Subject: Self-sailing boat for the lake station

Hello,

We fit out field stations with instruments. One customer, a lake research station, wants a small boat that follows a planned course by itself, under sail alone, and reports its position and the wind's direction. A propeller would disturb the surface they study. We need one boat a year.

Please design an autonomous robotic sailboat: a racing sloop with a hull 914 mm long, like the yachts the station already sails beside it. One person launches it, so it may weigh up to 4.5 kg. The water at the jetty allows a draught of 450 mm, and a footbridge leaves 1.7 m above the water.

It works outdoors in fresh water, always wet. It should sail every course in winds up to 4 m/s, close-hauled with its lee deck edge dry, and right itself after a knockdown. A working day is 8 hours on one charge, at 4.8 V to suit the station's chargers and a mean draw of 2.3 W. Staff change the battery at the jetty with the rig standing.

The station's software fixes four modules, which you must house:
- controller, 36 x 18 mm
- satellite receiver, 26 x 35 mm
- tilt-compensated compass, 20 x 20 mm
- data radio on its adapter, 38 x 26 mm

A person on shore must be able to take over at any time with an ordinary 2.4 GHz model radio.

We understand that you are a general prototype shop, with machining, casting, moulding, printing, sheet and tube work, textiles and electronics in house or at regular suppliers, and the usual catalogues for bought parts.

Kind regards,
Project engineer, field systems

---

**What the wind and water ask**

I size the drives for 5 m/s, which leaves room for gusts over the 4 m/s asked. That wind presses with 15 Pa. On a mainsail of 0.215 m² with its centre 0.14 m behind the luff, and a force coefficient of 1.15, the main boom pulls with 15 x 0.215 x 1.15 x 0.14 = 0.52 N m. The smaller jib pulls with about 0.20 N m. Top speed is near 1.25 x √0.91 = 1.2 m/s, which loads the rudder. The hardest case for the keel is ashore, with the boat held on its side.

**Ballast: weight or depth**

Righting moment is weight times lever. The draught limit allows a deep fin, so the bulb's axis lies about 385 mm under the waterline and the bulb weighs about 1.56 kg. With a lever a third shorter, the same moment would take half as much ballast again, 0.8 kg, and could bring the boat to about 4.6 kg, over the limit.

The bulb is brass, 38 mm in diameter and 239 mm long. Lead would be a quarter smaller, but one boat would need a casting mould, and lead holds a thread poorly. Brass is turned from bar and tapped for the keel rod.

The fin is printed in PA12, 90 x 12 mm at the root and 72 x 8 at the tip. Its head is a wedge, which an M4 stainless rod draws into a trunk, so the joint has no play. On its side the keel puts 1.56 x 9.81 x 0.331 = 5.1 N m on the root, and 5.4 with the fin's own weight. That is 8 MPa in the 44 x 10 mm wedge, against some 40 MPa for the material. The trunk stands in a mortise of a plywood floor, so the moment goes into floor and frames as well as the thin skin.

**A hull for one boat**

A glass laminate would need a female mould to come out smooth outside, and that for a single hull. I form ABS sheet over a plug instead: a shell 1.4 mm thick and a deck of 1.2 mm, cemented at the sheer over an inwale. Forming asks for open shapes with draft, so the cockpit walls lean by 6 degrees. The skin is too thin to hold screws. Laser-cut ABS beams, 4 mm thick, are cemented under the deck and carry threaded inserts. Two plywood frames, the floor and the servo tray lock together with tenons.

**Keeping an 8 mm mast straight**

The mast is 8 x 1 mm aluminium tube. Unstayed, a heeling moment of 2.3 N m spread along its lower 1.05 m would bend its top by some 90 mm, and the jib's luff would sag. I stay it with three shrouds a side, two pairs of spreaders and a jumper strut. Sideways, the longest free length is then 383 mm, which buckles at π² x 69,000 x 137 / 383² = 640 N. Fore and aft, the mast is free from its step to the forestay, 1,078 mm, and about 80 N would bow it, so the stays mustn't be set up hard. The windward shrouds share 2.3 / 0.08 = 29 N. Twelve small bowsies set the lines without tools.

The main boom is a 5 x 1 mm tube, held down by a vang sized for 70 N. At that pull the boom carries about 1.6 N m at the vang, or about 165 MPa at the bolt hole there, against a yield of 276.

**Hauling two sheets with one servo**

Between 8 and 80 degrees of boom, the main sheet must run about 223 mm. A plain arm would need a radius of 115 mm and would strike the mast frame. A winch drum takes any length, but a slack cord can jump off it inside a closed hull. I use a 60 mm arm with a sheave for each sheet. Each sheet starts at a fixed eye and passes round its sheave, so it moves about twice as far as the arm: some 225 mm over 155 degrees.

On average the booms turn 0.49 and 0.53 times as far as the arm, which asks 0.52 x 0.49 + 0.20 x 0.53 = 0.36 N m. The peak, on a broad reach, is 0.46, and I estimate 0.66 with cord friction. The servo is rated at 0.9 N m and stalls at 2.7. At stall its two M2 arm screws, 8.5 mm from the axis, carry 160 N each, or 77 MPa. The output runs in ball bearings. There is no brake, so holding costs current.

**Steering**

Hard over at 1.2 m/s the blade carries 720 Pa x 0.0077 m² x 1.25 = 7 N. Its stock stands at 30% of the chord, so the lever is only about 6 mm and the torque 0.04 N m; I allow 0.06 with the boot and the greased tube. The standard servo is rated at 0.13. The 4 mm stainless stock bends at about 80 MPa where it leaves its brass tube. That tube ends above the waterline, so it needs no seal.

**Clean wind, quiet compass**

A vane at the stern would stand in the sails' wake, so it goes to the masthead, on an endless potentiometer whose own ball bearings carry it. Steel pins in its nose balance the tail.

One box under the hatch would hold everything, but the compass would then sit beside the servo motors. I split the electronics. The helm board and the hobby receiver go in a small tub below deck. The controller, satellite receiver and compass go in a tub on the stern, which puts the compass over 300 mm from the nearest servo. The data radio has a waterproof case over the cockpit. The helm board takes its commands from either the receiver or the navigation board, which gives the person on shore control.

**Eight hours of current**

8 h x 2.3 W = 18.4 W h. Four 4/3 A cells hold 4.8 V x 4.5 Ah = 21.6 W h. They stand two by two in a printed well under the hatchway, which keeps bilge water off them.

**Leads and cords**

The vane's cable runs down the front of the mast to a plug at its foot, then along the deck under cemented saddles. An M8 connector links the two tubs. Sockets on each board differ in series or poles, so no lead fits the wrong one. The jib sheet crosses the closed forepeak in a bent stainless tube, through which a nylon line can be pushed to draw in a new cord.

**Processes for a single set**

Flat pieces are laser-cut. Small rig fittings, the fin and the rudder blade are printed in nylon powder, which needs no tooling; long bores get ports to clear the powder. Round metal pieces are turned, and tubes sawn and drilled. Sail panels are cut flat and curved over a form. Servos, sheaves, connectors and tubs are bought.

**Building and reaching it again**

Trunk and framing go into the shell first, then servos, helm tub, sheet shelf and sail arm. The deck is fitted out on the bench and cemented on. Keel, linkage, battery, boxes, mast, booms and sails follow. The sheet anchors stand in the hatchway, and the arm's sheaves come there when it is eased, so sheets can be replaced with the deck on. For a new battery, staff ease the sheets right out, switch off, swing the boom over the side, undo eight nylon screws, the strap and the plug, and lift the pack out.

**Check against the brief**

- Hull length 914 mm: met. The stern tub's lid overhangs the transom by 27 mm.
- Mass 4.5 kg: met on paper. The pieces add up to about 3.8 kg, with the deep keel, the large battery and the deck beams. To be weighed.
- Draught 450 mm: met, 404 mm at the estimated waterline.
- Bridge 1.7 m: met, 1.51 m to the tip of the vane.
- Every course in 4 m/s: the drives have the torque; to be tested afloat.
- Lee deck edge dry at 4 m/s: not shown; to be tested. Under sails a quarter taller, 0.43 m² in all, I would expect it to dip close-hauled above about 3.6 m/s, and more ballast would sink the hull deeper and cost freeboard. So the sails have 0.345 m², a fifth less, and their centre stands about 0.62 m above that of the keel, where the taller ones would have 0.70 m. The edge should then stay dry up to 3.6 / √(0.80 x 0.62 / 0.70) = 4.3 m/s; above that the sheets must be eased. The smaller sails cost speed in light wind, and as the 3.6 m/s is an estimate, the heel is to be tested at 4 m/s. With only 7% in hand, it must first be worked out from the hull's lines and weights, and the sails cut smaller if the edge dips.
- Righting after a knockdown: to be tested; I estimate 3.4 N m at 90 degrees.
- 8 hours at 4.8 V and 2.3 W: met by calculation with 15% in hand; the mean draw is to be tested.
- Battery change with the rig up: met; the pack is 37 mm square and the hatchway 118 x 92 mm.
- Four modules housed: met, three on a 72 mm square board in the stern tub and the radio in a 104 x 56 mm case.
- Planned course followed by itself: provided, with vane, compass and satellite receiver; to be tested.
- Position and wind direction reported: provided; to be tested.
- Shore override: provided; to be tested.
- Outdoors, always wet: not shown. Servos, plugs and tubs are sealed, but the plywood needs an epoxy coat and the vane's potentiometer a sealed housing; neither is in the model yet.

Weak spots: the sail servo has only a quarter of its continuous torque to spare at 5 m/s. The mast is slender fore and aft: the shrouds' 29 N leave about 50 N for all other stays, whose pull has to be worked out. The sheet guides are open, so some water will enter, and a bung in the transom drains it. A hull that filled would sink, so foam buoyancy, not yet drawn, must be added before release. The slim fin sags visibly when the boat is held on its side.

design.py (build123d, millimetres) builds the pieces and their assembly, and ends with product, the parts list, where each made piece names the folder of its shop programs. Its other words: bodies: what moves as one, the first standing still; joins: how the copies of a body hold; joints: a tree, each at 0 in the pose drawn; holds_by: the pair that keeps a setting, or hand, or load; loops: pins that close a linkage; couples: gears, screws, belts and cables; cables: drawn only; order: each copy with the way it comes from, and how far; show: about six seconds of the product at work; stands: false if it is held, hung or bolted down; bends: pressed aside as the other moves; in_place: wound, tied or threaded where it sits; yearly: how many are made in a year; spec: the ratings, loads, sizes and flows of such a product; turn: leaves its place by turning; aside: pushed off its place meanwhile; drives: what moves each axis; balances: it walks, flies, swims or balances. Part 1 of 4:

FILE: design.py
"""Autonomous robotic sailboat: a 914 mm racing sloop with a wind vane, two servos and an autopilot."""

import functools
import math

from build123d import *

# x runs aft from the stem head, port is -y, and z = 0 lies under the ballast bulb.

# ---- Hull and deck
LENGTH, DECK, DECK_RISE = 914, 456, 5.5
SHEER = DECK - DECK_RISE
SKIN, DECK_SKIN = 1.4, 1.2  # ABS as formed
GLUE = 0.2  # bond line
SHEET_ABS, PLY = 4, 4
# Stations: x at the sheer, rake, half beam, depth, and the fullness of topside, bilge and bottom
STATIONS = [
    (0, 22, 4.5, 54, 0.9, 0.92, 0.85), (15, 17, 9.5, 64, 0.8, 0.88, 0.7), (50, 8, 21, 74, 0.78, 0.8, 0.52),
    (100, 0, 35, 80, 0.8, 0.75, 0.47), (200, 0, 60, 89, 0.88, 0.75, 0.5), (300, 0, 82, 95, 0.92, 0.75, 0.56),
    (400, 0, 95.5, 99, 0.94, 0.75, 0.6), (500, 0, 98.5, 98, 0.94, 0.75, 0.62), (600, 0, 94, 92, 0.94, 0.75, 0.62),
    (700, 0, 85, 81, 0.94, 0.75, 0.64), (810, 0, 72, 62, 0.93, 0.75, 0.66), (LENGTH, -8, 57, 40, 0.92, 0.75, 0.68),
]
TRIM_MARGIN = 8
TRANSOM_RAKE = -STATIONS[-1][1]
UNDER_DECK = DECK - DECK_SKIN
GUNWALE, SHOULDER = (6, 18, 6), (11, 30, 10)  # foot and top of the deck's shoulder: in from side, stem and transom
INWALE_WIDTH = 9
COCKPIT_X, COCKPIT_LENGTH, COCKPIT_WIDTH, COCKPIT_CORNER = 630, 205, 68, 9
COCKPIT_FLOOR, COCKPIT_DRAFT, COCKPIT_FILLET = 419, 6, 3
DRAIN_X, DRAIN_FOOT, DRAIN_FLANGE_D, DRAIN_FLANGE = 820, 389, 10, 0.6
BUNG_AT, BUNG_D = (-30, 438), 6  # y and z on the transom
TUBE_BLOCK_WIDTH, TUBE_BLOCK_TOP = 20, 403

# ---- Hatch
HATCH_X, HATCH_LENGTH, HATCH_WIDTH, HATCH_CORNER, HATCH_HEIGHT = 509, 150, 116, 12, 8.5
HATCH_SKIN = 1.6  # ABS as formed
HATCHWAY = (118, 92, 8)
COAMING = (143, 109, 9)
HATCH_GAP = 0.2  # under the rim, so that the cover bears on its gasket
GASKET_THICK = 4  # squeezed to 2.9 under the cover
HATCH_SCREWS = [(-65, 0), (65, 0), *[(x, y) for x in (-50, 0, 50) for y in (-50.2, 50.2)]]  # white nylon

# ---- Framing
MAST_X = 385
FORE_FRAME_X, AFT_FRAME_X = MAST_X - PLY / 2, 612
FLOOR_TOP, FLOOR_HALF_FORE, FLOOR_HALF_AFT, FLOOR_SHOULDER_X, SERVO_SLOT = 382, 60, 46, 590, (64, 24)
TRAY_TOP, TRAY_Y, TRAY_WIDTH = 412, 38, 40
TAB_WIDTH, TAB_PLAY, FLOOR_TAB_Y = 20, 0.2, 18
FRAME_WINDOWS = [(-36, 409, 52, 36, 10), (34, 428, 46, 18, 7)]  # y, z, width, height, corner
FRAME_HEAD_WIDTH, LIMBER_Y, LIMBER_D = 130, 30, 10
BEAM_FOOT, BEAM_INSET, PAD_D = UNDER_DECK - SHEET_ABS, 12, 16
BEAMS = {"bow": (72, 116), "mast": (370, 408), "sheet": (589, AFT_FRAME_X - GLUE / 2), "stern": (866, 886)}  # from x to x

# ---- Keel
KEEL_X, KEEL_ROD_D, KEEL_ROD_FOOT, KEEL_ROD_TOP, KEEL_THREAD = 418, 4, 14, 467, 14
FIN_ROOT, FIN_TIP = (350, 90, 12), (32, 72, 8)  # z, chord, thickness
TENON_X, TENON_ROOT, TENON_TIP, TENON_PLAY, TENON_DRAW = 4, (FIN_ROOT[0], 44, 10), (377, 41, 7), 0.5, 1.5  # the wedge: z, length, thickness
FIN_BORE, FIN_CHANNEL, FIN_PORTS, BLADE_PORTS, PORT_D = 4.3, 4.8, range(49, FIN_ROOT[0], 27), (317, 340, 362), 3.5
FOOT_TENON_X, FOOT_TENON_LENGTH, FOOT_TENON_WIDTH, FOOT_TENON_Z = 6, 40, 6.5, 28
BULB_D, BULB_NOSE, BULB_WAIST, BULB_TAIL, BULB_ROD_AT = 38, 65, 49, 125, 100
TRUNK_LENGTH, TRUNK_WIDTH, TRUNK_CORNER, TRUNK_FLANGE, TRUNK_BOSS, TRUNK_PLAY = 56, 18, 5, (66, 40, 358), (12, 392), 0.3
TUBE_D, KEEL_TUBE_WALL, KEEL_TUBE_FOOT, KEEL_TUBE_TOP = 6, 0.5, 384, 455
CAP_D, CAP_HEIGHT, CAP_SPIGOT_D, CAP_SPIGOT, RING_SEAT = 16, 3, 10, 6, (7.7, 1.15)

# ---- Rudder and linkage
RUDDER_X, RUDDER_SWING = 795, 40
STOCK_D, STOCK_FOOT, STOCK_TOP, STOCK_FLAT = 4, 315, 437, 0.5
STOCK_FLATS = [(STOCK_FOOT, 340), (430, STOCK_TOP)]
RUDDER_TUBE_FOOT, RUDDER_TUBE_TOP, RUDDER_BORE, END_PLAY = 383, 424, 4.1, 0.15
DOUBLER_D = 16
BLADE_ROOT, BLADE_TIP, BLADE_SLOPE = (381, 62, 8), (230, 42, 4.5), 9  # z, chord, thickness
HORN_R, TILLER_R, TILLER_THICK = 16, 18, 1.5
COLLAR_D, COLLAR_FLANGE_D, COLLAR_SCREW_Z = 11, 13, 433.5
WIRE_D, WIRE_THREAD, PIN_HOLE = 2, 13, 2.2
CLEVIS_D, CLEVIS_LENGTH, CLEVIS_GAP, CLEVIS_THROAT, CLEVIS_ROD_AT, CLEVIS_PIN_HOLE = 6, 23, 2.4, 10, 13, 1.95
SPIGOT_D, SPIGOT_BORE, SPIGOT_FLANGE_D, SPIGOT_FLANGE, SPIGOT_NECK, ROD_TILT = 9, 7, 13, 2.5, 3.5, 12
BOOT_FOLDS, BOOT_PITCH, BOOT_CREST, BOOT_ROOT, BOOT_WALL = 7, 5.2, 7, 3.6, 0.8  # 60 long when pulled flat, for a stroke of 25 to 48

# ---- Servos: the standard 40 x 20 case with lug holes 48 x 10 apart
SERVO_Y, SAIL_SERVO_X, RUDDER_SERVO_X = 34, 494, 550
SERVO_LENGTH, SERVO_WIDTH, SERVO_BELOW, SERVO_ABOVE, SERVO_MIDDLE = 40, 20, 28, 10, -10
SERVO_LUGS = [(SERVO_MIDDLE + x, y) for x in (-24, 24) for y in (-5, 5)]
LUG_THICK, LUG_HOLE, GROMMET_LIP, SPLINE_D = 2.5, 4.4, 1, 6
SERVO_LEAD_Z, SERVO_STUB, LEAD_NOTCH, SERVO_PLAY = -22, (4, 2.5), (6, 4.4), 0.6  # the lead's moulded root, and the notch that lets it through the tray
RISER_LENGTH, RISER_WIDTH, RISER_HEIGHT = 55, 26, 9  # under the sail servo, so that its arm passes over the battery
SERVO_SEAT = TRAY_TOP + GROMMET_LIP
HORN_TOP, HORN_THICK, DISC_D, DISC_THICK, DISC_SCREW_R = 16.5, 2, 24, 3, 8.5
ROD_Z = SERVO_SEAT + HORN_TOP - HORN_THICK / 2
ARM_THICK, ARM_R = 2, 60
ARM_HAULED = 165  # close-hauled, the arm points away from the sheets' anchors, some 20 degrees from dead centre
ARM_SWEEP, ARM_EASED = 155, 20  # whole travel, which ends at the other dead centre, and how far the arm stands from close-hauled
SHEAVE_D, SHEAVE_WIDTH, SHEAVE_CORD_R, HUB_D, HUB_WIDTH = 12, 3.6, 5, 5, 4
GUARD_R, GUARD_FOOT, GUARD_GAP, GUARD_PEG_AT = 8, 1, 0.2, 9
GUARD_WALL, GUARD_WALL_AT = 3, -105  # its width, and its bearing from the arm's tip: there both sheets lie on their sheaves over the whole sweep
SERVO_PLUG_X = (590, 602)

# ---- Sheets below deck: both anchors and the jib's turning sheave stand upright in the hatchway
SHEET_ANCHORS, JIB_TURN, TURN_HEADING = {"main": (550, -42), "jib": (565, -8)}, (560, -28), 70
ANCHOR_LIFT = {"main": 1.6, "jib": 0}  # the main's stands on a jam nut, so that its sheet passes over the jib's
SHEET_SHELF_TOP = SERVO_SEAT + RISER_HEIGHT + HORN_TOP + ARM_THICK
SHEET_SHELF_Y, SHEET_SHELF_FORE, SHEET_SHELF_TAB_Y, DRIVER_HOLE = (-60, -2), 557, (-48, -14), 8
SHELF_HORN_X, SHELF_HORN_WIDTH = (488, 533), 18
LEAD_TUBE_D, LEAD_TUBE_WALL, LEAD_TUBE_BEND, LEAD_TUBE_Y = 3, 0.5, 8, -48
LEAD_TUBE_MOUTH, LEAD_TUBE_KNEE, LEAD_TUBE_TOP, TUBE_SADDLE_X = 496, 370, 456.5, 492
LEAD_TUBE_Z = SHEET_SHELF_TOP + LEAD_TUBE_D / 2

# ---- Deck fittings
BOW_FAIRLEAD_X, JIB_PIVOT_X, JIB_GUIDE_X, MAIN_GUIDE_X = 9, 92, 308, 600
GUIDE_D, GUIDE_LENGTH, GUIDE_BORE, GUIDE_FLANGE_D, GUIDE_FLANGE = 6, 7, 3.1, 10, 2
EYE_HEIGHT, EYE_RING_R, EYE_WIRE_R, ANCHOR_SHANK, DECK_EYE_SHANK = 4, 2.6, 0.7, 5, 6
EYE_WASHER_D, EYE_WASHER = 12, 0.5
CHAIN_X, CHAIN_Y, CHAIN_LENGTH, CHAIN_PITCH = 393, 80, 40, 15  # set a little ahead, so that the main boom swings clear of the shrouds
CHAIN_THICK, CHAIN_BEND_R, CHAIN_HEIGHT, CHAIN_BASE, CHAIN_EYE_Z, CHAIN_EYE_D = 0.8, 1, 9, 12, 6.3, 1.8
CHAIN_SCREWS = [(-9, 5.2), (9, 5.2)]
WINCH_AT, WINCH_SEAT = (601, 68), 11
CLEAT_AT, CLEAT_SEAT = (663, 60), 3
FOOT_THICK, FOOT_SCREW_AT = 2.5, 10
SWITCH_AT, PLUG_AT, PLUG_HEADING, LINK_AT = (422, -34), (409, 30), 55, (766, 52)
# The M8 connector of IEC 61076-2-104; its moulded right-angle plug leads aft, far under the main boom
LINK_D, LINK_SHANK, LINK_FLANGE, LINK_SEAT, LINK_THREAD = 8, 8, (12, 3), 4, 5
LINK_NUT, LINK_BODY_D, LINK_HEIGHT, LINK_LENGTH, LINK_LEAD_Z = (10, 9), 9, 20, 27, 18.5
# The vane's lead lies in a bead of sealant along the starboard deck, beside hatch and cockpit, and saddles hold it down
DECK_LEAD_Y, DECK_LEAD_KNEE, DECK_LEAD_END = (65, 42), (577, 600), 803
SADDLE_X, PLUG_SADDLE_AT = (range(445, 570, 40), range(612, 790, 43)), 24
SADDLE_WIDTH, SADDLE_HEIGHT = 10, 5
M2_HOLE, M3_HOLE, M2_INSERT, M3_INSERT, INSERT_LENGTH = 2.4, 3.4, 3, 4, 4

# ---- Mast
MAST_D, MAST_WALL, MAST_JOINT, MAST_TOP = 8, 1, 1108, 1766
MAST_FOOT = DECK + FOOT_THICK
JOINER_LENGTH, STEP_D, STEP_HEIGHT, STEP_BOLT_Z = 60, 13, 14, 9
COLLAR_BORE, COLLAR_OUTSIDE, COLLAR_GAP = 8.2, 12.4, 3
GOOSENECK_Z, GOOSENECK_REACH, LUG_HEIGHT = (483, 515), 9, 5
SPREADER_Z, SPREADER_REACH, SPREADER_ROOT_EYE, SPREADER_ROOT, SPREADER_TIP = (802, 1185), 60, 9, 4.6, 2.6
JUMPER_Z, JUMPER_TIP, JUMPER_THICK, FORESTAY_EYE = 1536, (-26, 30), 3.4, -10
STAY_COLLAR_Z, STAY_EYE_Y, HOUNDS_Z = (1365, 1672), 7.5, 1610
CRANE_LENGTH, CRANE_HEIGHT, CRANE_EYES = 35, 8, (GOOSENECK_REACH, 32)
CORD_D, CORD_HOLE, EYE_LUG = 0.5, 1.6, 2.5
DOWEL_LENGTH, DOWEL_HOLE, JOINER_DOWEL_AT, HEAD_DOWEL_Z = 6, 2.1, 20, 1761
LUFF_EYE_Z, LUFF_EYE_SHANK, LUFF_EYE_HOLE = (610, 757, 904, 1051, 1174, 1315, 1492, 1640), 1.4, 1.5
BOWSIE_LENGTH, BOWSIE_WIDTH, BOWSIE_THICK, BOWSIE_PITCH, BOWSIE_HOLE = 13, 5, 2, 4, 1.4
BOWSIE_AT = {"shroud": 44, "backstay": 355, "jib halyard": 16, "masthead": 26, "vang": 22, "lift": 34}  # along the line from its eye
BAND_Z, BAND_LENGTH, BAND_THICK = (562, 659, 832, 972, 1108, 1207, 1334, 1469, 1591, 1701), 19, 0.4
MAST_CABLE_D = 2.2
MAST_CABLE_X = -(MAST_D + MAST_CABLE_D) / 2 - 0.1

# ---- Booms
BOOM_D, BOOM_WALL, MAIN_SWING, JIB_SWING = 5, 1, 80, 88
MAIN_BOOM_Z, MAIN_BOOM_START, MAIN_BOOM_END, MAIN_EASED = 520, 8.5, 398, 14
JIB_BOOM_X, JIB_BOOM_Z, JIB_BOOM_LENGTH, JIB_BOOM_RISE, JIB_EASED, JIB_TACK_AT = 20, 500, 353, 5, 17, 19
VANG_AT, MAIN_SHEET_AT, MAIN_HITCH_AT, MAIN_CLEW_AT = 65, 255, 335, 371
JIB_HITCH_AT, JIB_SHEET_AT, JIB_CLEW_AT = 140, 334, 349
RING_D, RING_LENGTH, RING_BORE, SLIDER_EYE_Z, SLIDER_LUG = 8.5, 4, 5.2, -5.8, 3
VANG_RING, VANG_BOLT_AT, VANG_BOSS, VANG_EYE_Z, VANG_LUG, VANG_LUG_R, VANG_D = 14, -3, 0.2, -6.5, 5, 3, 0.8  # for 70 N in the vang
TACK_RING_AT, LOCK_BOSS, LOCK_BOSS_D, LOCK_SCREW, LIFT_EYE_Y = 4, 7, 6.5, 5, 5.8
JAW_SOCKET, JAW_BOLT_AT, JAW_LIFT = (5, 17), 12, 1.4  # the socket is higher than the boom, so that the boom can lift 8 degrees
SAIL_TAB, SAIL_TAB_THICK, CLEW_RIB, CLEW_RIB_THICK = 6, 4, 17, 2
GOOSENECK_PIN, PIVOT_HEAD_D, PIVOT_HEAD, PIVOT_HOLE, GOOSENECK_THREAD = 40, 4, 1.5, 2.3, 5
EYE_NUT_HEIGHT, EYE_NUT_R = 3.5, 1.7
SWIVEL_LENGTH, SWIVEL_WIRE_R, SWIVEL_SNAP, SWIVEL_BARREL, SWIVEL_BARREL_D, SWIVEL_RING_R = 33, 0.4, 16.5, 9, 4.5, 3

# ---- Sails, as flat patterns: u aft from the stay, v up along it
CAMBER = 620
CLOTH, BATTEN_THICK = 0.2, 0.5
LAYER = CLOTH + 0.03  # cloth and seam tape
LUFF, LAP, EYELET_D = 2, 6, 2
MAIN_FOOT = [(LUFF, 6), (110, 6), (210, 12), (300, 20), (381, 25)]
MAIN_LEECH = [MAIN_FOOT[-1], (364, 137), (339, 221), (256, 427), (173, 630), (88, 853), (34, 965), (19, 992)]
MAIN_SEAMS = (213, 424, 632)
MAIN_EYES = {"tack": (10, 14), "clew": (373, 33), "head": (10, 984)}
JIB_FOOT = [(LUFF, 10), (115, 58), (215, 100), (302, 142)]
JIB_LEECH = [JIB_FOOT[-1], (248, 276), (187, 428), (119, 589), (63, 723), (13, 833)]
JIB_SEAMS, JIB_SEAM_SLOPE = (208, 436, 668), 0.43
JIB_EYES = {"tack": (9, 22), "clew": (292, 148), "head": (8, 823)}
PATCH = (40, 66)  # half axes of a corner patch
BATTEN_LENGTH, BATTEN_WIDTH, BATTEN_AT = 80, 4, [(262, 202), (190, 388), (109, 582), (35, 774)]
TAPE_WIDTH, TAPE_HEIGHT, TAPE_AT = 39, 96, [(5, 674), (46, 674)]
TAB_LENGTH, TAB_HEIGHT, TAB_R, TAB_PINCH = 11, 8, 0.7, 35
JIB_TAB_V, MAIN_TAB_V = range(120, 770, 70), range(78, 900, 147)

# ---- Wind vane
VANE_X, VANE_ANGLE = 368.5, 54
BRACKET_Z, BRACKET_THICK, BRACKET_WIDTH, BRACKET_SKIRT = 1754, 2.5, 28, 4
POT_D, POT_HEIGHT, POT_BUSH_D, POT_BUSH, POT_SHAFT_D, POT_SHAFT_TOP = 22, 13, 6, 8, 3.175, 23
COUPLER_Z, COUPLER_D, COUPLER_LENGTH, COUPLER_HEAD_D, COUPLER_HEAD = 1767, 9, 22, 15, 8
COUPLER_BORE, COUPLER_SEAT, COUPLER_SCREW_Z = 3.2, 11, 5
SHAFT_D, SHAFT_TOP, SHAFT_HOLE = 4, 1887, 4.1
SHIELD_Z, SHIELD_D, SHIELD_THICK = 1812, 63, 2
VANE_Z, VANE_NOSE, VANE_BODY, VANE_TAIL, VANE_THICK, VANE_TAIL_THICK, VANE_BLEND = 1865, 74, 132, 177, 6, 1, 10
VANE_NOSE_HEIGHT, VANE_HEIGHT, VANE_TAIL_HEIGHT = 26, 32, 100
VANE_WALL, WEIGHT_LENGTH, WEIGHT_Z = 0.8, 35, (-6, 0, 6)

# ---- Boxes
BOX_WALL, BOARD_THICK, LEAD_D, CORE_D, GROMMET_HOLE, SPACER_D = 1.2, 1.6, 3, 1.5, 5.5, 6
STERN_X, BASE_LENGTH, BASE_WIDTH, BASE_HEIGHT, BASE_APRON, BASE_SCREW_Y, BASE_SCREW_SEAT = 876, 62, 108, 12, 13, 45, 4
OUTRIGGER_Y, OUTRIGGER_THICK, OUTRIGGER_TIP = 80, 6, 7  # for the backstay
TUB_HEIGHT, TUB_FOOT, TUB_MOUTH = 77, (66, 12), (114, 31)  # side and corner
LID_SIDE, LID_CORNER, LID_RECESS, LID_WINDOW = 130, 39, (102, 28), (72, 19)
TUB_LEAN = math.degrees(math.atan((TUB_MOUTH[0] - TUB_FOOT[0]) / 2 / TUB_HEIGHT))
STERN_ENTRY_Z = 52
SEAL_D, SEAL_HOLE, SEAL_THICK, SEAL_SQUEEZED, SEAL_SEAT = 9, 2.9, 3, 2, 9.4  # under both tubs, round their screws
RAIL_D, RAIL_X, RAIL_SPAN, RAIL_HEIGHT, RAIL_SUNK, RAIL_BEND, RAIL_LEAN = 4, 25, 80, 43, 9, 14, 37
TIE_Z, TIE_WIDTH, TIE_THICK = 2.5, 4.5, 1.2
CASE_X, CASE_LENGTH, CASE_WIDTH, CASE_HEIGHT, CASE_LID = 763, 104, 56, 18, 5
SHELF_TOP, SHELF_THICK, SHELF_LEG_X, SHELF_LEG_Y = 448, 2.5, (-46, 14), 24.5
STRAP_X, STRAP_WIDTH, STRAP_THICK = (762, 802), 19, 1.5
INNER_AT, INNER_SIZE, INNER_HEIGHT, INNER_CORNER = (537, -20), (82, 66), 37, 8
INNER_ENTRY_Z, AERIAL_ENTRY_Y, TUB_PAD = 29, -20.5, (68, 60)
BATTERY_AT, BATTERY_FOOT, BATTERY_SIDE, BATTERY_HEIGHT = (475, -20.5), 361, 37, 68
WELL_WALL, WELL_PLAY, WELL_CORNER, WELL_TOP, WELL_FLANGE = 1.5, 0.4, 5, 412, 3
WELL_SIDE = BATTERY_SIDE + 2 * (WELL_PLAY + WELL_WALL)
STRAP_BAR, STRAP_PLAY, STRAP_TAIL = (3, 4), 1, 14
BATTERY_PLUG_Z, PLUG_SIZE = 421, (24, 9, 6)  # on the pack's fore face
RECEIVER_AT, RECEIVER_SIZE = (2, 23), (36, 22, 10)  # x and z on the inner tub's port wall
AERIAL_AT, AERIAL_D, AERIAL_TUBE_D, AERIAL_LENGTH = (585, -22), 1.1, 3, 32  # upright under the deck

# ---- Boards: places from the board's middle
HELM_BOARD, HELM_CORNER, HELM_SPACER = (69, 53), 3, 5
HELM_HOLES = [(x, y) for x in (-26.5, 26.5) for y in (-22.5, 22.5)]
# Sockets: x, y, and the JST series with its poles; no two on a board are alike, so that each lead fits only its own
HELM_SOCKETS = {"battery": (-28, -10, ("XH", 2)), "receiver": (-28, 10, ("ZH", 3)), "sail": (28, 12.7, ("XH", 3)), "rudder": (28, 1.2, ("PH", 3)), "link": (28, -11.6, ("XH", 4))}
NAV_BOARD, NAV_CORNER, NAV_SPACER = (72, 72), 14, 25
NAV_HOLES = [(x, y) for x in (-24, 24) for y in (-24, 24)]
NAV_SOCKETS = {"link": (-29, 13, ("XH", 4)), "vane": (-29, 0, ("XH", 3)), "radio": (-29, -13, ("PH", 4))}
NAV_MODULES = {"controller": (-1, -13.5), "satellite": (-1, 17), "compass": (25, 6.5)}
BOARD_HOLE, HEADER_PITCH, HEADER_HEIGHT = 3.2, 2.54, 8.5
# JST series: pitch, the socket's length beyond its poles, its width and height, and the width of the plug
JST = {"XH": (2.5, 2.4, 5.75, 7, 4.2), "PH": (2, 1.9, 4.5, 6, 3.4), "ZH": (1.5, 1.5, 3.5, 4.5, 2.5)}
PLUG_HEIGHT, PLUG_PLAY = {"XH": 10, "PH": 8, "ZH": 5.6}, 0.2  # as mated

UP = (Align.CENTER, Align.CENTER, Align.MIN)
DOWN = (Align.CENTER, Align.CENTER, Align.MAX)
FROM_LEFT = (Align.MIN, Align.CENTER, Align.CENTER)
ALONG_X, ALONG_Y, FLIP = Rot(0, 90, 0), Rot(-90, 0, 0), Rot(180, 0, 0)
CUT = Mode.SUBTRACT


def tan(degrees):
    return math.tan(math.radians(degrees))


# ---- Frames of the sub-assemblies
JIB_RAKE = math.degrees(math.atan2(MAST_X + FORESTAY_EYE - JIB_PIVOT_X, JUMPER_Z - DECK))
JIB_SWIVEL_AT = JIB_PIVOT_X + (JIB_BOOM_Z - DECK) * tan(JIB_RAKE) - JIB_BOOM_X
JIB_AMIDSHIPS = Pos(JIB_BOOM_X + JIB_SWIVEL_AT, 0, JIB_BOOM_Z) * Rot(0, -JIB_BOOM_RISE, 0) * Pos(-JIB_SWIVEL_AT, 0, 0)
FORESTAY = (Pos(-JIB_TACK_AT, 0, 0) * JIB_AMIDSHIPS.inverse() * Pos(MAST_X + FORESTAY_EYE, 0, JUMPER_Z)).position
LUFF_RAKE = math.degrees(math.atan2(FORESTAY.X, FORESTAY.Z))
JIB_AXIS = Pos(JIB_PIVOT_X, 0, DECK) * Rot(0, JIB_RAKE, 0)
JIB_BOOM = JIB_AXIS * Rot(0, 0, -JIB_EASED) * JIB_AXIS.inverse() * JIB_AMIDSHIPS
MAIN_BOOM = Pos(MAST_X + GOOSENECK_REACH, 0, MAIN_BOOM_Z) * Rot(0, 0, -MAIN_EASED)
MAIN_SET = Rot(0, 0, -math.degrees(MAIN_FOOT[-1][0] / 2 / CAMBER))
JIB_SET = Pos(JIB_TACK_AT, 0, 0) * Rot(0, LUFF_RAKE, 0) * Rot(0, 0, -math.degrees(JIB_FOOT[-1][0] / 2 / CAMBER))
MAINSAIL, JIB = MAIN_BOOM * MAIN_SET, JIB_BOOM * JIB_SET
VANE = Pos(VANE_X, 0, 0) * Rot(0, 0, -VANE_ANGLE)
SAIL_SERVO, RUDDER_SERVO = Pos(SAIL_SERVO_X, SERVO_Y, SERVO_SEAT + RISER_HEIGHT), Pos(RUDDER_SERVO_X, SERVO_Y, SERVO_SEAT)
ARM_ANGLE = ARM_HAULED + ARM_EASED
SAIL_ARM = SAIL_SERVO * Rot(0, 0, ARM_ANGLE) * Pos(0, 0, HORN_TOP)
ARM_GUARD, TURN_GUARD = SAIL_ARM * Pos(ARM_R, 0, ARM_THICK), Pos(*JIB_TURN, SHEET_SHELF_TOP) * Rot(0, 0, TURN_HEADING)
SHEAVES = {name: guard * Pos(0, 0, GUARD_FOOT + (k + 0.5) * HUB_WIDTH) for name, guard, k in (("jib", ARM_GUARD, 0), ("main", ARM_GUARD, 1), ("turn", TURN_GUARD, 0))}
JIB_EYE_TOP = EYE_WASHER + EYE_HEIGHT + EYE_RING_R
JIB_EYE_X = JIB_PIVOT_X + JIB_EYE_TOP * tan(JIB_RAKE)
SWIVEL = Pos(JIB_EYE_X, 0, DECK + JIB_EYE_TOP) * Rot(0, JIB_RAKE, 0) * Pos(0, 0, -EYE_WIRE_R - SWIVEL_WIRE_R)
HORN_PIN, TILLER_PIN = (RUDDER_SERVO_X, SERVO_Y - HORN_R, ROD_Z), (RUDDER_X, TILLER_R, ROD_Z)
STERN_BOX = Pos(STERN_X, 0, DECK + BASE_HEIGHT)
INNER_BOX = Pos(*INNER_AT, FLOOR_TOP + SEAL_SQUEEZED)
PHONE_CASE = Pos(CASE_X, 0, SHELF_TOP)
BATTERY, MAST_PLUG = Pos(*BATTERY_AT, BATTERY_FOOT), Pos(*PLUG_AT, DECK) * Rot(0, 0, PLUG_HEADING)
LEAD_TUBE_WAY = [(LEAD_TUBE_MOUTH, LEAD_TUBE_Y, LEAD_TUBE_Z), (LEAD_TUBE_KNEE, LEAD_TUBE_Y, LEAD_TUBE_Z), (JIB_GUIDE_X, 0, LEAD_TUBE_Z), (JIB_GUIDE_X, 0, LEAD_TUBE_TOP)]
NAV, HELM = STERN_BOX * Pos(0, 0, BOX_WALL + NAV_SPACER), INNER_BOX * Pos(0, 0, BOX_WALL + HELM_SPACER)
CHAIN_PLATES = [Pos(CHAIN_X, -CHAIN_Y, DECK), Pos(CHAIN_X, CHAIN_Y, DECK) * Rot(0, 0, 180)]
RAILS = [Rot(0, 0, turn) * Pos(RAIL_X, 0, 0) * Rot(0, RAIL_LEAN, 0) for turn in (180, 0)]
WINCHES, CLEATS = ([(x, -y), (x, y)] for x, y in (WINCH_AT, CLEAT_AT))


def point(place, *at):
    return tuple((place * Pos(*at)).position) if at else tuple(place.position)


def way(place, *along):
    return tuple(Vector(point(place, *along)) - place.position)


def on_transom(y, z):
    """On the transom's outside, with z pointing out of it."""
    return Pos(LENGTH - (SHEER - z) * tan(TRANSOM_RAKE), y, z) * Rot(0, 90 + TRANSOM_RAKE, 0)


def on_cockpit_wall(y):
    """On the cockpit's fore wall at the pushrod's height, with z pointing into the cockpit."""
    return Pos(COCKPIT_X + (DECK - ROD_Z) * tan(COCKPIT_DRAFT), y, ROD_Z) * Rot(0, 90 - COCKPIT_DRAFT, 0)


def on_mast(z, reach, turn=0):
    """At a height of the mast and a distance from its axis, with z pointing aft, or turned from there to starboard."""
    return Pos(0, 0, z) * Rot(0, 0, turn) * Pos(reach, 0, 0) * ALONG_X


def on_sail(u, v, layer=0):
    """On the cloth, with x along it and y toward its hollow side."""
    return Pos(0, CAMBER, v) * Rot(0, 0, math.degrees(u / CAMBER)) * Pos(0, layer * LAYER - CAMBER, 0)


# Cable entries in the boxes' walls, with z pointing out
STERN_ENTRIES = {name: Pos(-TUB_FOOT[0] / 2 - STERN_ENTRY_Z * tan(TUB_LEAN), y, STERN_ENTRY_Z) * Rot(0, -90 - TUB_LEAN, 0) for name, (x, y, kind) in NAV_SOCKETS.items()}
INNER_ENTRIES = {
    "battery": Pos(HELM_SOCKETS["battery"][0], -INNER_SIZE[1] / 2, INNER_ENTRY_Z) * Rot(90, 0, 0),
    "aerial": Pos(INNER_SIZE[0] / 2, AERIAL_ENTRY_Y, INNER_ENTRY_Z) * ALONG_X,
    **{name: Pos(INNER_SIZE[0] / 2, HELM_SOCKETS[name][1], INNER_ENTRY_Z) * ALONG_X for name in ("sail", "rudder", "link")},
}
CASE_ENTRY = Pos(CASE_LENGTH / 2, NAV_SOCKETS["radio"][1], 7) * ALONG_X

# M2 screws through the deck: x, y and the height of the head's seat
SHORT_DECK_SCREWS = [
    *[(MAST_X + side * FOOT_SCREW_AT, 0, FOOT_THICK) for side in (-1, 1)],
    *[(*point(plate, *at)[:2], CHAIN_THICK) for plate in CHAIN_PLATES for at in CHAIN_SCREWS],
    *[(*at, CLEAT_SEAT) for at in CLEATS],
]
WINCH_SCREWS = [(*at, WINCH_SEAT) for at in WINCHES]
BASE_SCREWS = [(STERN_X, side * BASE_SCREW_Y) for side in (-1, 1)]
# Threaded inserts in the beams and pads under the deck: x, y
DECK_INSERTS = [(x, y) for x, y, *_ in (*SHORT_DECK_SCREWS, *WINCH_SCREWS, (JIB_EYE_X, 0))]
# Holes through the flat of the deck: x, y, diameter
DECK_HOLES = [
    *[(x, y, M2_HOLE) for x, y in DECK_INSERTS],
    *[(x, y, M3_HOLE) for x, y in BASE_SCREWS],
    *[(x, 0, GUIDE_D + GLUE) for x in (JIB_GUIDE_X, MAIN_GUIDE_X)],
    (*SWITCH_AT, 6.2), (KEEL_X, 0, CAP_SPIGOT_D + GLUE), (*LINK_AT, LINK_D + GLUE),
]
TUBE_HOLES = [(x, 0, TUBE_D + GLUE / 2) for x in (RUDDER_X, DRAIN_X)]
# Dowels that set the height and the heading of the mast's fittings: z, where they end, and their heading
GOOSENECK_MIDDLE = sum(GOOSENECK_Z) / 2
DOWELS = [
    (GOOSENECK_MIDDLE, COLLAR_OUTSIDE / 2, 90),
    *[(z, COLLAR_OUTSIDE / 2, 0) for z in (*SPREADER_Z, *STAY_COLLAR_Z, JUMPER_Z, HOUNDS_Z, HEAD_DOWEL_Z)],
    *[(MAST_JOINT + side * JOINER_DOWEL_AT, MAST_D / 2, 0) for side in (-1, 1)],
]


# ======== Shapes that several pieces share

def revolved(profile):
    """A body of revolution about z from (radius, height) corners."""
    with BuildPart() as part:
        with BuildSketch(Plane.XZ):
            Polygon(*profile, align=None)
        revolve(axis=Axis.Z)
    return part.part


def tube(d, length, wall=None):
    with BuildPart() as part:
        with BuildSketch():
            Circle(d / 2)
            if wall:
                Circle(d / 2 - wall, mode=CUT)
        extrude(amount=length)
    return part.part


def bore(place, d, length, align=UP):
    """Cuts a hole along the z of a place in the part that is being built."""
    with Locations(place):
        Cylinder(d / 2, length, align=align, mode=CUT)


def cross_hole(place, d, length=20):
    bore(place, d, length, Align.CENTER)


@functools.cache
def hull_body(inset=0):
    """The hull as a solid, a little higher than the sheer; with an inset, the room inside it."""
    with BuildPart() as part:
        for station in STATIONS:
            x, rake, beam, depth, side, bilge, bottom = station
            cos, sin = math.cos(math.radians(rake)), math.sin(math.radians(rake))
            x += inset / cos * ((station is STATIONS[0]) - (station is STATIONS[-1]))
            beam, depth = beam - inset, (depth - inset) / cos
            top = beam + (1 - side) * beam / (bilge * depth) * TRIM_MARGIN
            with BuildSketch(Plane((x, 0, SHEER), x_dir=(0, 1, 0), z_dir=(cos, 0, sin))):
                with BuildLine():
                    for s in (1, -1):
                        Bezier((s * top, TRIM_MARGIN), (s * side * beam, -bilge * depth), (s * bottom * beam, -depth), (0, -depth))
                    Line((top, TRIM_MARGIN), (-top, TRIM_MARGIN))
                make_face()
        loft()
    return part.part


def hull_section(plane, inset):
    return plane.to_local_coords(section(hull_body(inset), plane).face())


def deck_plan(side, stem, transom):
    """The line of the sheer, drawn in from the sides and from both ends."""
    (x0, _, b0, *_), (x1, _, b1, *_), (x2, _, b2, *_), (x3, _, b3, *_) = STATIONS[0], STATIONS[2], STATIONS[-2], STATIONS[-1]
    points = [(stem, b0 + stem * (b1 - b0) / (x1 - x0) - side), *[(x, beam - side) for x, _, beam, *_ in STATIONS[3:-1]], (x3 - transom, b3 + transom * (b2 - b3) / (x3 - x2) - side)]
    with BuildSketch() as plan:
        with BuildLine():
            for s in (1, -1):
                Spline(*[(x, s * y) for x, y in points])
            for x, y in (points[0], points[-1]):
                Line((x, y), (x, -y))
        make_face()
    return plan.sketch


@functools.cache
def deck_form(under=0):
    """All that lies beneath the deck's top face, or beneath a face so far under it."""
    floor = COCKPIT_FLOOR - under
    foot, top = (Pos(0, 0, z - under) * deck_plan(*[v + 0.4 * under for v in inset]) for z, inset in ((SHEER + DECK_SKIN, GUNWALE), (DECK, SHOULDER)))
    with BuildPart() as part:
        with Locations((LENGTH / 2, 0, SHEER + DECK_SKIN - under)):
            Box(LENGTH + 60, 260, 60, align=DOWN)
        loft([foot, top], ruled=True)
        with BuildSketch(Plane.XY.offset(DECK - under)):
            with Locations((COCKPIT_X + COCKPIT_LENGTH / 2, 0)):
                RectangleRounded(COCKPIT_LENGTH + 1.8 * under, COCKPIT_WIDTH + 1.8 * under, COCKPIT_CORNER + 0.9 * under)
        extrude(amount=COCKPIT_FLOOR - DECK, taper=COCKPIT_DRAFT, mode=CUT)
        fillet(part.edges().filter_by_position(Axis.Z, floor - 0.1, floor + 0.1), COCKPIT_FILLET + under)
        rim = part.faces().filter_by(Plane.XY).sort_by(Axis.Z)[-1].inner_wires()[0]
        fillet(rim.edges(), COCKPIT_FILLET - under)
    return part.part


@functools.cache
def hatch_form(inset=0):
    """The hatch cover as a solid, running on below its rim."""
    with BuildPart() as part:
        with BuildSketch(Plane.XY.offset(-2)):
            RectangleRounded(HATCH_LENGTH - 2 * inset, HATCH_WIDTH - 2 * inset, HATCH_CORNER - inset)
        extrude(amount=HATCH_HEIGHT + 2 - inset, taper=4)
        fillet(part.edges().group_by(Axis.Z)[-1], 3 - inset)
    return part.part


def foil(chord, thick):
    """A four-digit NACA section about its thickest place, with a blunt trailing edge."""
    def half(s):
        return 5 * thick * (0.2969 * math.sqrt(s) - 0.126 * s - 0.3516 * s**2 + 0.2843 * s**3 - 0.1036 * s**4) + 0.5 * s
    side = [((s - 0.3) * chord, half(s)) for s in (1, 0.8, 0.6, 0.4, 0.25, 0.12, 0.05, 0.012)]
    with BuildSketch() as sketch:
        with BuildLine():
            Spline(*side, (-0.3 * chord, 0), *[(x, -y) for x, y in reversed(side)])
            Line(side[0], (side[0][0], -side[0][1]))
        make_face()
    return sketch.sketch


def bulb_outline():
    """Nose, parallel waist and tail of the ballast, as (x from the keel rod, radius)."""
    r, shoulder = BULB_D / 2, BULB_NOSE - BULB_ROD_AT
    with BuildLine() as line:
        Bezier((-BULB_ROD_AT, 0), (-BULB_ROD_AT, 0.55 * r), (shoulder - 0.55 * BULB_NOSE, r), (shoulder, r))
        waist = Line((shoulder, r), (shoulder + BULB_WAIST, r))
        TangentArc(waist @ 1, (shoulder + BULB_WAIST + BULB_TAIL, 2.5), tangent=(1, 0))
    return line.line


@functools.cache
def bulb_body():
    end = BULB_NOSE + BULB_WAIST + BULB_TAIL - BULB_ROD_AT
    with BuildPart() as part:
        with BuildSketch():
            with BuildLine():
                add(bulb_outline())
                Polyline((end, 2.5), (end, 0), (-BULB_ROD_AT, 0))
            make_face()
        revolve(axis=Axis.X)
    return part.part


def mast_collar(height):
    with BuildPart() as part:
        Cylinder(COLLAR_OUTSIDE / 2, height)
    return part.part


def open_for_mast(height, dowel_turn=0):
    """Bores a collar, with a lead-in at each end and a hole for its dowel, and opens it in front for the vane's cable."""
    r = COLLAR_BORE / 2
    add(revolved([(0, -height / 2), (r + 0.4, -height / 2), (r, 0.4 - height / 2), (r, height / 2 - 0.4), (r + 0.4, height / 2), (0, height / 2)]), mode=CUT)
    Box(COLLAR_OUTSIDE / 2 + 0.5, COLLAR_GAP, height, align=(Align.MAX, Align.CENTER, Align.CENTER), mode=CUT)
    bore(on_mast(0, 0, dowel_turn), DOWEL_HOLE, COLLAR_OUTSIDE / 2 + 0.5)


def wedge(top):
    """The taper of the fin's head and of its seat, from the fin's root up to a height."""
    (low, *root), (high, *tip) = TENON_ROOT, TENON_TIP
    with BuildPart() as part:
        for z in (low, top):
            with BuildSketch(Plane.XY.offset(z)):
                with Locations((TENON_X, 0)):
                    SlotOverall(*[a + (b - a) * (z - low) / (high - low) for a, b in zip(root, tip)])
        loft(ruled=True)
    return part.part


def sail_tab(sail, eye, foot, rib=0):
    """A tab that lies on the hollow side of a sail's corner and reaches down to the boom; the corner is lashed to its hole."""
    plane = Plane(sail * on_sail(*eye, 1) * ALONG_Y)
    end = plane.to_local_coords(Vector(foot))
    with BuildPart() as part:
        with BuildSketch(plane):
            SlotCenterPoint((end.X / 2, end.Y / 2), (0, 0), SAIL_TAB)
            Circle(EYELET_D / 2, mode=CUT)
        extrude(amount=SAIL_TAB_THICK)
        if rib:
            with BuildSketch(plane.offset(-CLEW_RIB_THICK)):
                with Locations((end.X, end.Y)):
                    add(lever(SAIL_TAB / 2 + 1, rib, SAIL_TAB / 2 + 0.2), rotation=math.degrees(math.atan2(-end.Y, -end.X)))
            extrude(amount=CLEW_RIB_THICK + SAIL_TAB_THICK)
    return part.part


def boom_ring(length=RING_LENGTH):
    Cylinder(RING_D / 2, length, rotation=(0, 90, 0))


def strap(width, height):
    """A closed band about the x axis, round a pack that stands on z = 0."""
    with BuildPart() as part:
        with BuildSketch(Plane.YZ):
            with Locations((0, height / 2)):
                RectangleRounded(width + 2 * STRAP_THICK, height + 2 * STRAP_THICK, STRAP_THICK + 0.1)
                Rectangle(width, height, mode=CUT)
        extrude(amount=STRAP_WIDTH / 2, both=True)
    return part.part


# ======== Hull

def make_hull_shell():
    with BuildPart() as part:
        add(hull_body())
        split(bisect_by=Plane.XY.offset(SHEER - GLUE / 2), keep=Keep.BOTTOM)
        transom = part.faces().sort_by(Axis.X)[-1]
        fillet(transom.edges().filter_by(GeomType.LINE, reverse=True), SKIN)
        add(hull_body(SKIN), mode=CUT)
        with BuildSketch(Plane.XY.offset(FIN_ROOT[0] - 5)):
            with Locations((KEEL_X + TENON_X, 0)):
                SlotOverall(*[size + 2 * TENON_PLAY for size in TENON_ROOT[1:]])
        extrude(amount=15, mode=CUT)
        for x, y, d in TUBE_HOLES:
            bore(Pos(x, y, COCKPIT_FLOOR), d, 50, DOWN)
        cross_hole(on_transom(*BUNG_AT), BUNG_D, 8)
    return part.part


def make_deck():
    outline = hull_section(Plane.XY.offset(SHEER), 0)
    with BuildPart() as part:
        add(deck_form())
        add(deck_form(DECK_SKIN), mode=CUT)
        with BuildSketch(Plane.XY.offset(COCKPIT_FLOOR - 5)):
            add(outline)
        extrude(amount=50, dir=(0, 0, 1), mode=Mode.INTERSECT)
        with BuildSketch(Plane.XY.offset(DECK)):
            with Locations((HATCH_X, 0)):
                RectangleRounded(*HATCHWAY)
            for x, y, d in DECK_HOLES:
                with Locations((x, y)):
                    Circle(d / 2)
        extrude(amount=-2 * DECK_SKIN, mode=CUT)
        for x, y, d in TUBE_HOLES:
            cross_hole(Pos(x, y, COCKPIT_FLOOR), d, 8)
        cross_hole(on_cockpit_wall(TILLER_R), SPIGOT_D + GLUE, 6)
    return part.part


def make_inwale():
    # The ring that gives the deck its gluing land
    outline = hull_section(Plane.XY.offset(SHEER - SHEET_ABS), SKIN + GLUE)
    inset = SKIN + INWALE_WIDTH
    with BuildPart() as part:
        with BuildSketch():
            add(outline)
            add(deck_plan(inset, 4 * inset, inset), mode=CUT)
        extrude(amount=SHEET_ABS, dir=(0, 0, 1))
    return part.part


def deck_beam(name):
    """A plate under the deck from shoulder to shoulder, with the threads for the fittings above it"""
    fore, aft = BEAMS[name]
    holes = [*[(*at, M2_INSERT) for at in DECK_INSERTS], *[(*at, M3_INSERT) for at in BASE_SCREWS], (MAIN_GUIDE_X, 0, GUIDE_D + GLUE)]
    plan = deck_plan(BEAM_INSET, *SHOULDER[1:])
    with BuildPart() as part:
        with BuildSketch() as outline:
            add(plan)
            with Locations(((fore + aft) / 2, 0)):
                Rectangle(aft - fore, LENGTH, mode=Mode.INTERSECT)
            fillet(outline.vertices(), 2)
            for x, y, d in holes:
                if fore < x < aft:
                    with Locations((x, y)):
                        Circle(d / 2, mode=CUT)
            if fore < MAST_X < aft:
                # The head of the mast frame is glued into this mortise, and takes the pull of the shrouds
                with Locations((MAST_X, 0)):
                    Rectangle(PLY + TAB_PLAY, FRAME_HEAD_WIDTH + TAB_PLAY, mode=CUT)
        extrude(amount=SHEET_ABS, dir=(0, 0, 1))
    return part.part


def make_bow_beam():
    return deck_beam("bow")


def make_mast_beam():
    return deck_beam("mast")


def make_sheet_beam():
    return deck_beam("sheet")


def make_stern_beam():
    return deck_beam("stern")


def make_backing_pad():
    return washer(M2_INSERT, PAD_D, SHEET_ABS)

def frame(narrow_x, tube_holes=(), mortises=()):
    """A plywood frame, seen from aft, with mortises for the floor and the servo tray."""
    outline = hull_section(Plane.YZ.offset(narrow_x), SKIN + GLUE)
    foot, ledge = outline.bounding_box().min.Y, SHEER - SHEET_ABS - GLUE
    with BuildPart() as part:
        with BuildSketch():
            add(outline)
            with Locations((0, ledge)):
                Rectangle(220, 20, align=(Align.CENTER, Align.MIN), mode=CUT)
                Rectangle(FRAME_HEAD_WIDTH, UNDER_DECK - GLUE / 2 - ledge, align=(Align.CENTER, Align.MIN))
            for y, z, *size in FRAME_WINDOWS:
                with Locations((y, z)):
                    RectangleRounded(*size, mode=CUT)
            with Locations((-FLOOR_TAB_Y, FLOOR_TOP - PLY / 2), (FLOOR_TAB_Y, FLOOR_TOP - PLY / 2), (TRAY_Y, TRAY_TOP - PLY / 2), *mortises):
                Rectangle(TAB_WIDTH + TAB_PLAY, PLY + TAB_PLAY, mode=CUT)
            with Locations((-LIMBER_Y, foot + 3), (LIMBER_Y, foot + 3)):
                Circle(LIMBER_D / 2, mode=CUT)
            for at in tube_holes:
                with Locations(at):
                    Circle((LEAD_TUBE_D + GLUE) / 2, mode=CUT)
        extrude(amount=PLY, dir=(0, 0, 1))
    return part.part


def make_mast_frame():
    return frame(FORE_FRAME_X, tube_holes=[(LEAD_TUBE_Y, LEAD_TUBE_Z)])


def make_aft_frame():
    return frame(AFT_FRAME_X + PLY, mortises=[(y, SHEET_SHELF_TOP - SHEET_ABS / 2) for y in SHEET_SHELF_TAB_Y])


def tenons(*places):
    with Locations(*[(x + PLY / 2, y) for x in (FORE_FRAME_X, AFT_FRAME_X) for y in places]):
        Rectangle(PLY, TAB_WIDTH)


def make_floor():
    fore = FORE_FRAME_X + PLY
    with BuildPart() as part:
        with BuildSketch():
            Polygon((fore, -FLOOR_HALF_FORE), (FLOOR_SHOULDER_X, -FLOOR_HALF_FORE), (AFT_FRAME_X, -FLOOR_HALF_AFT), (AFT_FRAME_X, FLOOR_HALF_AFT), (FLOOR_SHOULDER_X, FLOOR_HALF_FORE), (fore, FLOOR_HALF_FORE), align=None)
            tenons(-FLOOR_TAB_Y, FLOOR_TAB_Y)
            with Locations((KEEL_X, 0)):
                with Locations((TENON_X, 0)):
                    RectangleRounded(TRUNK_LENGTH + TRUNK_PLAY, TRUNK_WIDTH + TRUNK_PLAY, TRUNK_CORNER, mode=CUT)
                with GridLocations(0, 70, 1, 2):
                    Circle(14, mode=CUT)
            with Locations((RUDDER_SERVO_X + SERVO_MIDDLE, SERVO_Y)):
                SlotOverall(*SERVO_SLOT, mode=CUT)
            with Locations(INNER_AT):
                with Locations(*HELM_HOLES):
                    Circle(M3_HOLE / 2, mode=CUT)
            with Locations(BATTERY_AT):
                RectangleRounded(WELL_SIDE + 2 * GLUE, WELL_SIDE + 2 * GLUE, WELL_CORNER + GLUE, mode=CUT)
        extrude(amount=PLY)
    return part.part


def servo_opening():
    """About a servo's output: room for its case, a notch for its lead, and the holes for its screws."""
    with BuildSketch() as sketch:
        with Locations((SERVO_MIDDLE, 0)):
            Rectangle(SERVO_LENGTH + SERVO_PLAY, SERVO_WIDTH + SERVO_PLAY)
            Rectangle((SERVO_LENGTH + SERVO_PLAY) / 2 + LEAD_NOTCH[0], LEAD_NOTCH[1], align=(Align.MIN, Align.CENTER))
        with Locations(*SERVO_LUGS):
            Circle(M2_HOLE / 2)
    return sketch.sketch


def make_servo_tray():
    with BuildPart() as part:
        with BuildSketch():
            with Locations((FORE_FRAME_X + PLY, TRAY_Y)):
                Rectangle(AFT_FRAME_X - FORE_FRAME_X - PLY, TRAY_WIDTH, align=(Align.MIN, Align.CENTER))
            tenons(TRAY_Y)
            with Locations((SAIL_SERVO_X, SERVO_Y), (RUDDER_SERVO_X, SERVO_Y)):
                add(servo_opening(), mode=CUT)
        extrude(amount=PLY)
    return part.part


def make_servo_riser():
    with BuildPart() as part:
        with BuildSketch():
            with Locations((SERVO_MIDDLE, 0)):
                RectangleRounded(RISER_LENGTH, RISER_WIDTH, 2)
                Rectangle(RISER_LENGTH, LEAD_NOTCH[1], align=(Align.MIN, Align.CENTER), mode=CUT)
            add(servo_opening(), mode=CUT)
        extrude(amount=RISER_HEIGHT)
    return part.part


def make_sheet_shelf():
    # Tenoned into the aft frame; its horn carries the mouth of the lead tube, and a driver reaches the inner tub's screws through it
    (port, starboard), (tip, root), edge = SHEET_SHELF_Y, SHELF_HORN_X, SHEET_SHELF_Y[0] + SHELF_HORN_WIDTH
    holes = [*[(at, M2_INSERT) for at in SHEET_ANCHORS.values()], (JIB_TURN, M3_INSERT), (point(TURN_GUARD, -GUARD_PEG_AT, 0, 0)[:2], M2_HOLE),
             (AERIAL_AT, AERIAL_TUBE_D + GLUE), *[(point(INNER_BOX, x, y, 0)[:2], DRIVER_HOLE) for x, y in HELM_HOLES if y < 0]]
    with BuildPart() as part:
        with BuildSketch() as outline:
            Polygon((tip, port), (AFT_FRAME_X, port), (AFT_FRAME_X, starboard), (SHEET_SHELF_FORE, starboard), (root, edge), (tip, edge), align=None)
            fillet(outline.vertices().filter_by_position(Axis.X, tip, SHEET_SHELF_FORE), 1.5)
            with Locations(*[(AFT_FRAME_X + PLY / 2, y) for y in SHEET_SHELF_TAB_Y]):
                Rectangle(PLY, TAB_WIDTH)
            for at, d in holes:
                with Locations(at):
                    Circle(d / 2, mode=CUT)
        extrude(amount=SHEET_ABS)
    return part.part


def make_lead_tube():
    # It takes the jib sheet through the closed forepeak, from the hatchway into the foredeck's guide; a nylon line pushed in at either end reeves a new one
    with BuildPart() as part:
        with BuildLine() as path:
            FilletPolyline(*LEAD_TUBE_WAY, radius=LEAD_TUBE_BEND)
        with BuildSketch(Plane(LEAD_TUBE_WAY[0], z_dir=(-1, 0, 0))):
            Circle(LEAD_TUBE_D / 2)
            Circle(LEAD_TUBE_D / 2 - LEAD_TUBE_WALL, mode=CUT)
        sweep(path=path.line)
    return part.part


def make_lead_saddle():
    with BuildPart() as part:
        with BuildSketch() as outline:
            Trapezoid(SADDLE_WIDTH, SADDLE_HEIGHT, 75, align=(Align.CENTER, Align.MIN))
            fillet(outline.vertices().group_by(Axis.Y)[-1], 3)
            SlotCenterToCenter(LEAD_D, LEAD_D + GLUE / 2, rotation=90, mode=CUT)
        extrude(amount=SHEET_ABS)
    return part.part


def make_battery_well():
    """A closed cup that keeps the bilge water off the pack. It hangs in the floor by its flange, with the pack's foot at z = 0."""
    top, pocket, (bar, bar_height) = WELL_TOP - BATTERY_FOOT, WELL_SIDE - 2 * WELL_WALL, STRAP_BAR
    with BuildPart() as part:
        extrude(square(-WELL_WALL, WELL_SIDE, WELL_CORNER), amount=WELL_WALL + top)
        chamfer(part.edges().group_by(Axis.Z)[0], 0.5)
        extrude(square(FLOOR_TOP - BATTERY_FOOT, WELL_SIDE + 2 * WELL_FLANGE, WELL_CORNER + WELL_FLANGE), amount=WELL_WALL)
        extrude(square(0, pocket, WELL_CORNER - WELL_WALL), amount=top, mode=CUT)
        chamfer(part.faces().sort_by(Axis.Z)[-1].inner_wires()[0].edges(), 0.5)
        # On each side the strap goes down behind a bar, under it, and back up onto itself
        with Locations((0, 0, top)):
            Box(STRAP_WIDTH + STRAP_PLAY, 2 * WELL_SIDE, bar_height + STRAP_THICK + STRAP_PLAY, align=DOWN, mode=CUT)
            with GridLocations(0, BATTERY_SIDE + 2 * STRAP_THICK + bar, 1, 2):
                Box(STRAP_WIDTH + STRAP_PLAY + 2 * bar, bar, bar_height, align=DOWN)
    return part.part


def hatch_ring(thick, hole):
    with BuildPart() as part:
        with BuildSketch():
            RectangleRounded(*COAMING)
            RectangleRounded(*HATCHWAY, mode=CUT)
            with Locations(*HATCH_SCREWS):
                Circle(hole / 2, mode=CUT)
        extrude(amount=thick)
    return part.part


def make_hatch_coaming():
    return hatch_ring(SHEET_ABS, M3_INSERT)


def make_hatch_gasket():
    return hatch_ring(GASKET_THICK, M3_HOLE)


def make_hatch_cover():
    with BuildPart() as part:
        add(hatch_form())
        split(bisect_by=Plane.XY.offset(HATCH_GAP), keep=Keep.TOP)
        add(hatch_form(HATCH_SKIN), mode=CUT)
        for at in HATCH_SCREWS:
            cross_hole(Pos(*at, HATCH_HEIGHT), M3_HOLE, 6)
    return part.part


def make_cockpit_drain():
    r, hole, foot = TUBE_D / 2, TUBE_D / 2 - KEEL_TUBE_WALL, DRAIN_FOOT - COCKPIT_FLOOR
    return revolved([(hole, foot), (r - 0.2, foot), (r, foot + 0.2), (r, 0), (DRAIN_FLANGE_D / 2, 0), (DRAIN_FLANGE_D / 2, DRAIN_FLANGE), (hole, DRAIN_FLANGE)])


def make_tube_block():
    # Bonded to the bottom, it seals the rudder tube and the drain and takes the rudder's side load
    r = (TUBE_D + GLUE) / 2
    with BuildPart() as part:
        with BuildSketch(Plane.XY.offset(TUBE_BLOCK_TOP)):
            with Locations(((RUDDER_X + DRAIN_X) / 2, 0)):
                SlotCenterToCenter(DRAIN_X - RUDDER_X, TUBE_BLOCK_WIDTH)
        extrude(amount=RUDDER_TUBE_FOOT - TUBE_BLOCK_TOP)
        add(hull_body(SKIN + GLUE), mode=Mode.INTERSECT)
        with Locations(*[(x, y, TUBE_BLOCK_TOP) for x, y, _ in TUBE_HOLES]):
            CounterSinkHole(r, r + 1, counter_sink_angle=90)
    return part.part


# ======== Keel

def make_keel_trunk():
    # It stands in a mortise of the floor, which takes the keel's moment off the skin; its seat is bedded to the waxed wedge with epoxy
    with BuildPart() as part:
        for length, width, top in ((TRUNK_LENGTH, TRUNK_WIDTH, FLOOR_TOP), TRUNK_FLANGE):
            with BuildSketch(Plane.XY.offset(top)):
                with Locations((TENON_X, 0)):
                    RectangleRounded(length, width, TRUNK_CORNER)
            extrude(amount=FIN_ROOT[0] - top)
        boss_d, boss_top = TRUNK_BOSS
        with Locations((0, 0, FLOOR_TOP)):
            Cylinder(boss_d / 2, boss_top - FLOOR_TOP, align=UP)
        add(hull_body(SKIN + GLUE).moved(Pos(-KEEL_X, 0, 0)), mode=Mode.INTERSECT)
        add(wedge(TENON_TIP[0] + TENON_DRAW), mode=CUT)
        bore(Pos(0, 0, KEEL_TUBE_FOOT), TUBE_D + GLUE, boss_top - KEEL_TUBE_FOOT)
        cross_hole(Pos(0, 0, FLOOR_TOP), KEEL_ROD_D + 0.8)
    return part.part


def make_keel_tube():
    return tube(TUBE_D, KEEL_TUBE_TOP - KEEL_TUBE_FOOT, KEEL_TUBE_WALL)


def make_keel_cap():
    socket, (seat_d, seat) = (TUBE_D + GLUE) / 2, RING_SEAT
    rod, end = (KEEL_ROD_D + 0.5) / 2, KEEL_TUBE_TOP - DECK
    return revolved([(socket, -CAP_SPIGOT), (CAP_SPIGOT_D / 2 - 0.4, -CAP_SPIGOT), (CAP_SPIGOT_D / 2, 0.4 - CAP_SPIGOT), (CAP_SPIGOT_D / 2, 0), (CAP_D / 2, 0), (CAP_D / 2, CAP_HEIGHT),
                     (seat_d / 2, CAP_HEIGHT), (seat_d / 2, CAP_HEIGHT - seat), (rod, CAP_HEIGHT - seat), (rod, end), (socket, end)])


def make_keel_fin():
    with BuildPart() as part:
        loft([Pos(0, 0, z) * foil(chord, thick) for z, chord, thick in (FIN_TIP, FIN_ROOT)])
        add(bulb_body().moved(Pos(0, 0, BULB_D / 2 + GLUE)), mode=CUT)
        # The keel nut draws this wedge home in the trunk, so that it has no play
        add(wedge(TENON_TIP[0]))
        chamfer(part.edges().group_by(Axis.Z)[-1], 0.6)
        with BuildSketch(Plane.XY.offset(FOOT_TENON_Z)):
            with Locations((FOOT_TENON_X, 0)):
                SlotOverall(FOOT_TENON_LENGTH, FOOT_TENON_WIDTH)
        extrude(amount=BULB_D + 1 - FOOT_TENON_Z)
        bore(Pos(), FIN_BORE, TENON_TIP[0] + 1)
        # Between its ends the bore is wider. The powder is blown out through its ports; epoxy is injected there round the rod, and faired off
        bore(Pos(0, 0, FIN_PORTS[0] - PORT_D), FIN_CHANNEL, FIN_ROOT[0] - FIN_PORTS[0] + PORT_D)
        for z in FIN_PORTS:
            bore(Pos(0, 0, z) * ALONG_Y, PORT_D, FIN_ROOT[2])
    return part.part


def make_keel_rod():
    with BuildPart() as part:
        Cylinder(KEEL_ROD_D / 2, KEEL_ROD_TOP - KEEL_ROD_FOOT, align=UP)
    return part.part


def make_ballast_bulb():
    floor = FOOT_TENON_Z - BULB_D / 2
    with BuildPart() as part:
        add(bulb_body())
        with BuildSketch(Plane.XY.offset(floor)):
            with Locations((FOOT_TENON_X, 0)):
                SlotOverall(FOOT_TENON_LENGTH + 2 * GLUE, FOOT_TENON_WIDTH + 2 * GLUE)
        extrude(amount=BULB_D, mode=CUT)
        bore(Pos(0, 0, floor), KEEL_ROD_D, KEEL_THREAD + 1.5, DOWN)
        bore(Pos(0, 0, floor), KEEL_ROD_D - 0.7, KEEL_THREAD + 4, DOWN)
    return part.part


# ======== Rudder and linkage

def make_rudder_blade():
    (root, *root_size), (tip, *tip_size) = BLADE_ROOT, BLADE_TIP
    with BuildPart() as part:
        loft([Pos(0, 0, tip) * foil(*tip_size), Pos(0, 0, root + 10) * foil(*root_size)])
        split(bisect_by=Plane(Pos(0, 0, root) * Rot(0, -BLADE_SLOPE, 0)), keep=Keep.BOTTOM)
        with Locations((0, 0, RUDDER_TUBE_FOOT - END_PLAY)):
            Cylinder(3.4, 5, align=DOWN)
        with BuildSketch(Plane.XY.offset(STOCK_FOOT)):
            Circle((STOCK_D + GLUE) / 2)
            with Locations((STOCK_FLAT - (STOCK_D + GLUE) / 2, 0)):
                Rectangle(2, STOCK_D, align=(Align.MAX, Align.CENTER), mode=CUT)
        extrude(amount=STOCK_FLATS[0][1] - STOCK_FOOT, mode=CUT)
        bore(Pos(0, 0, STOCK_FLATS[0][1] - 1), STOCK_D + GLUE, 60)
        for z in BLADE_PORTS:
            bore(Pos(0.3, 0, z) * ALONG_Y, PORT_D - 0.5, BLADE_ROOT[2])
    return part.part
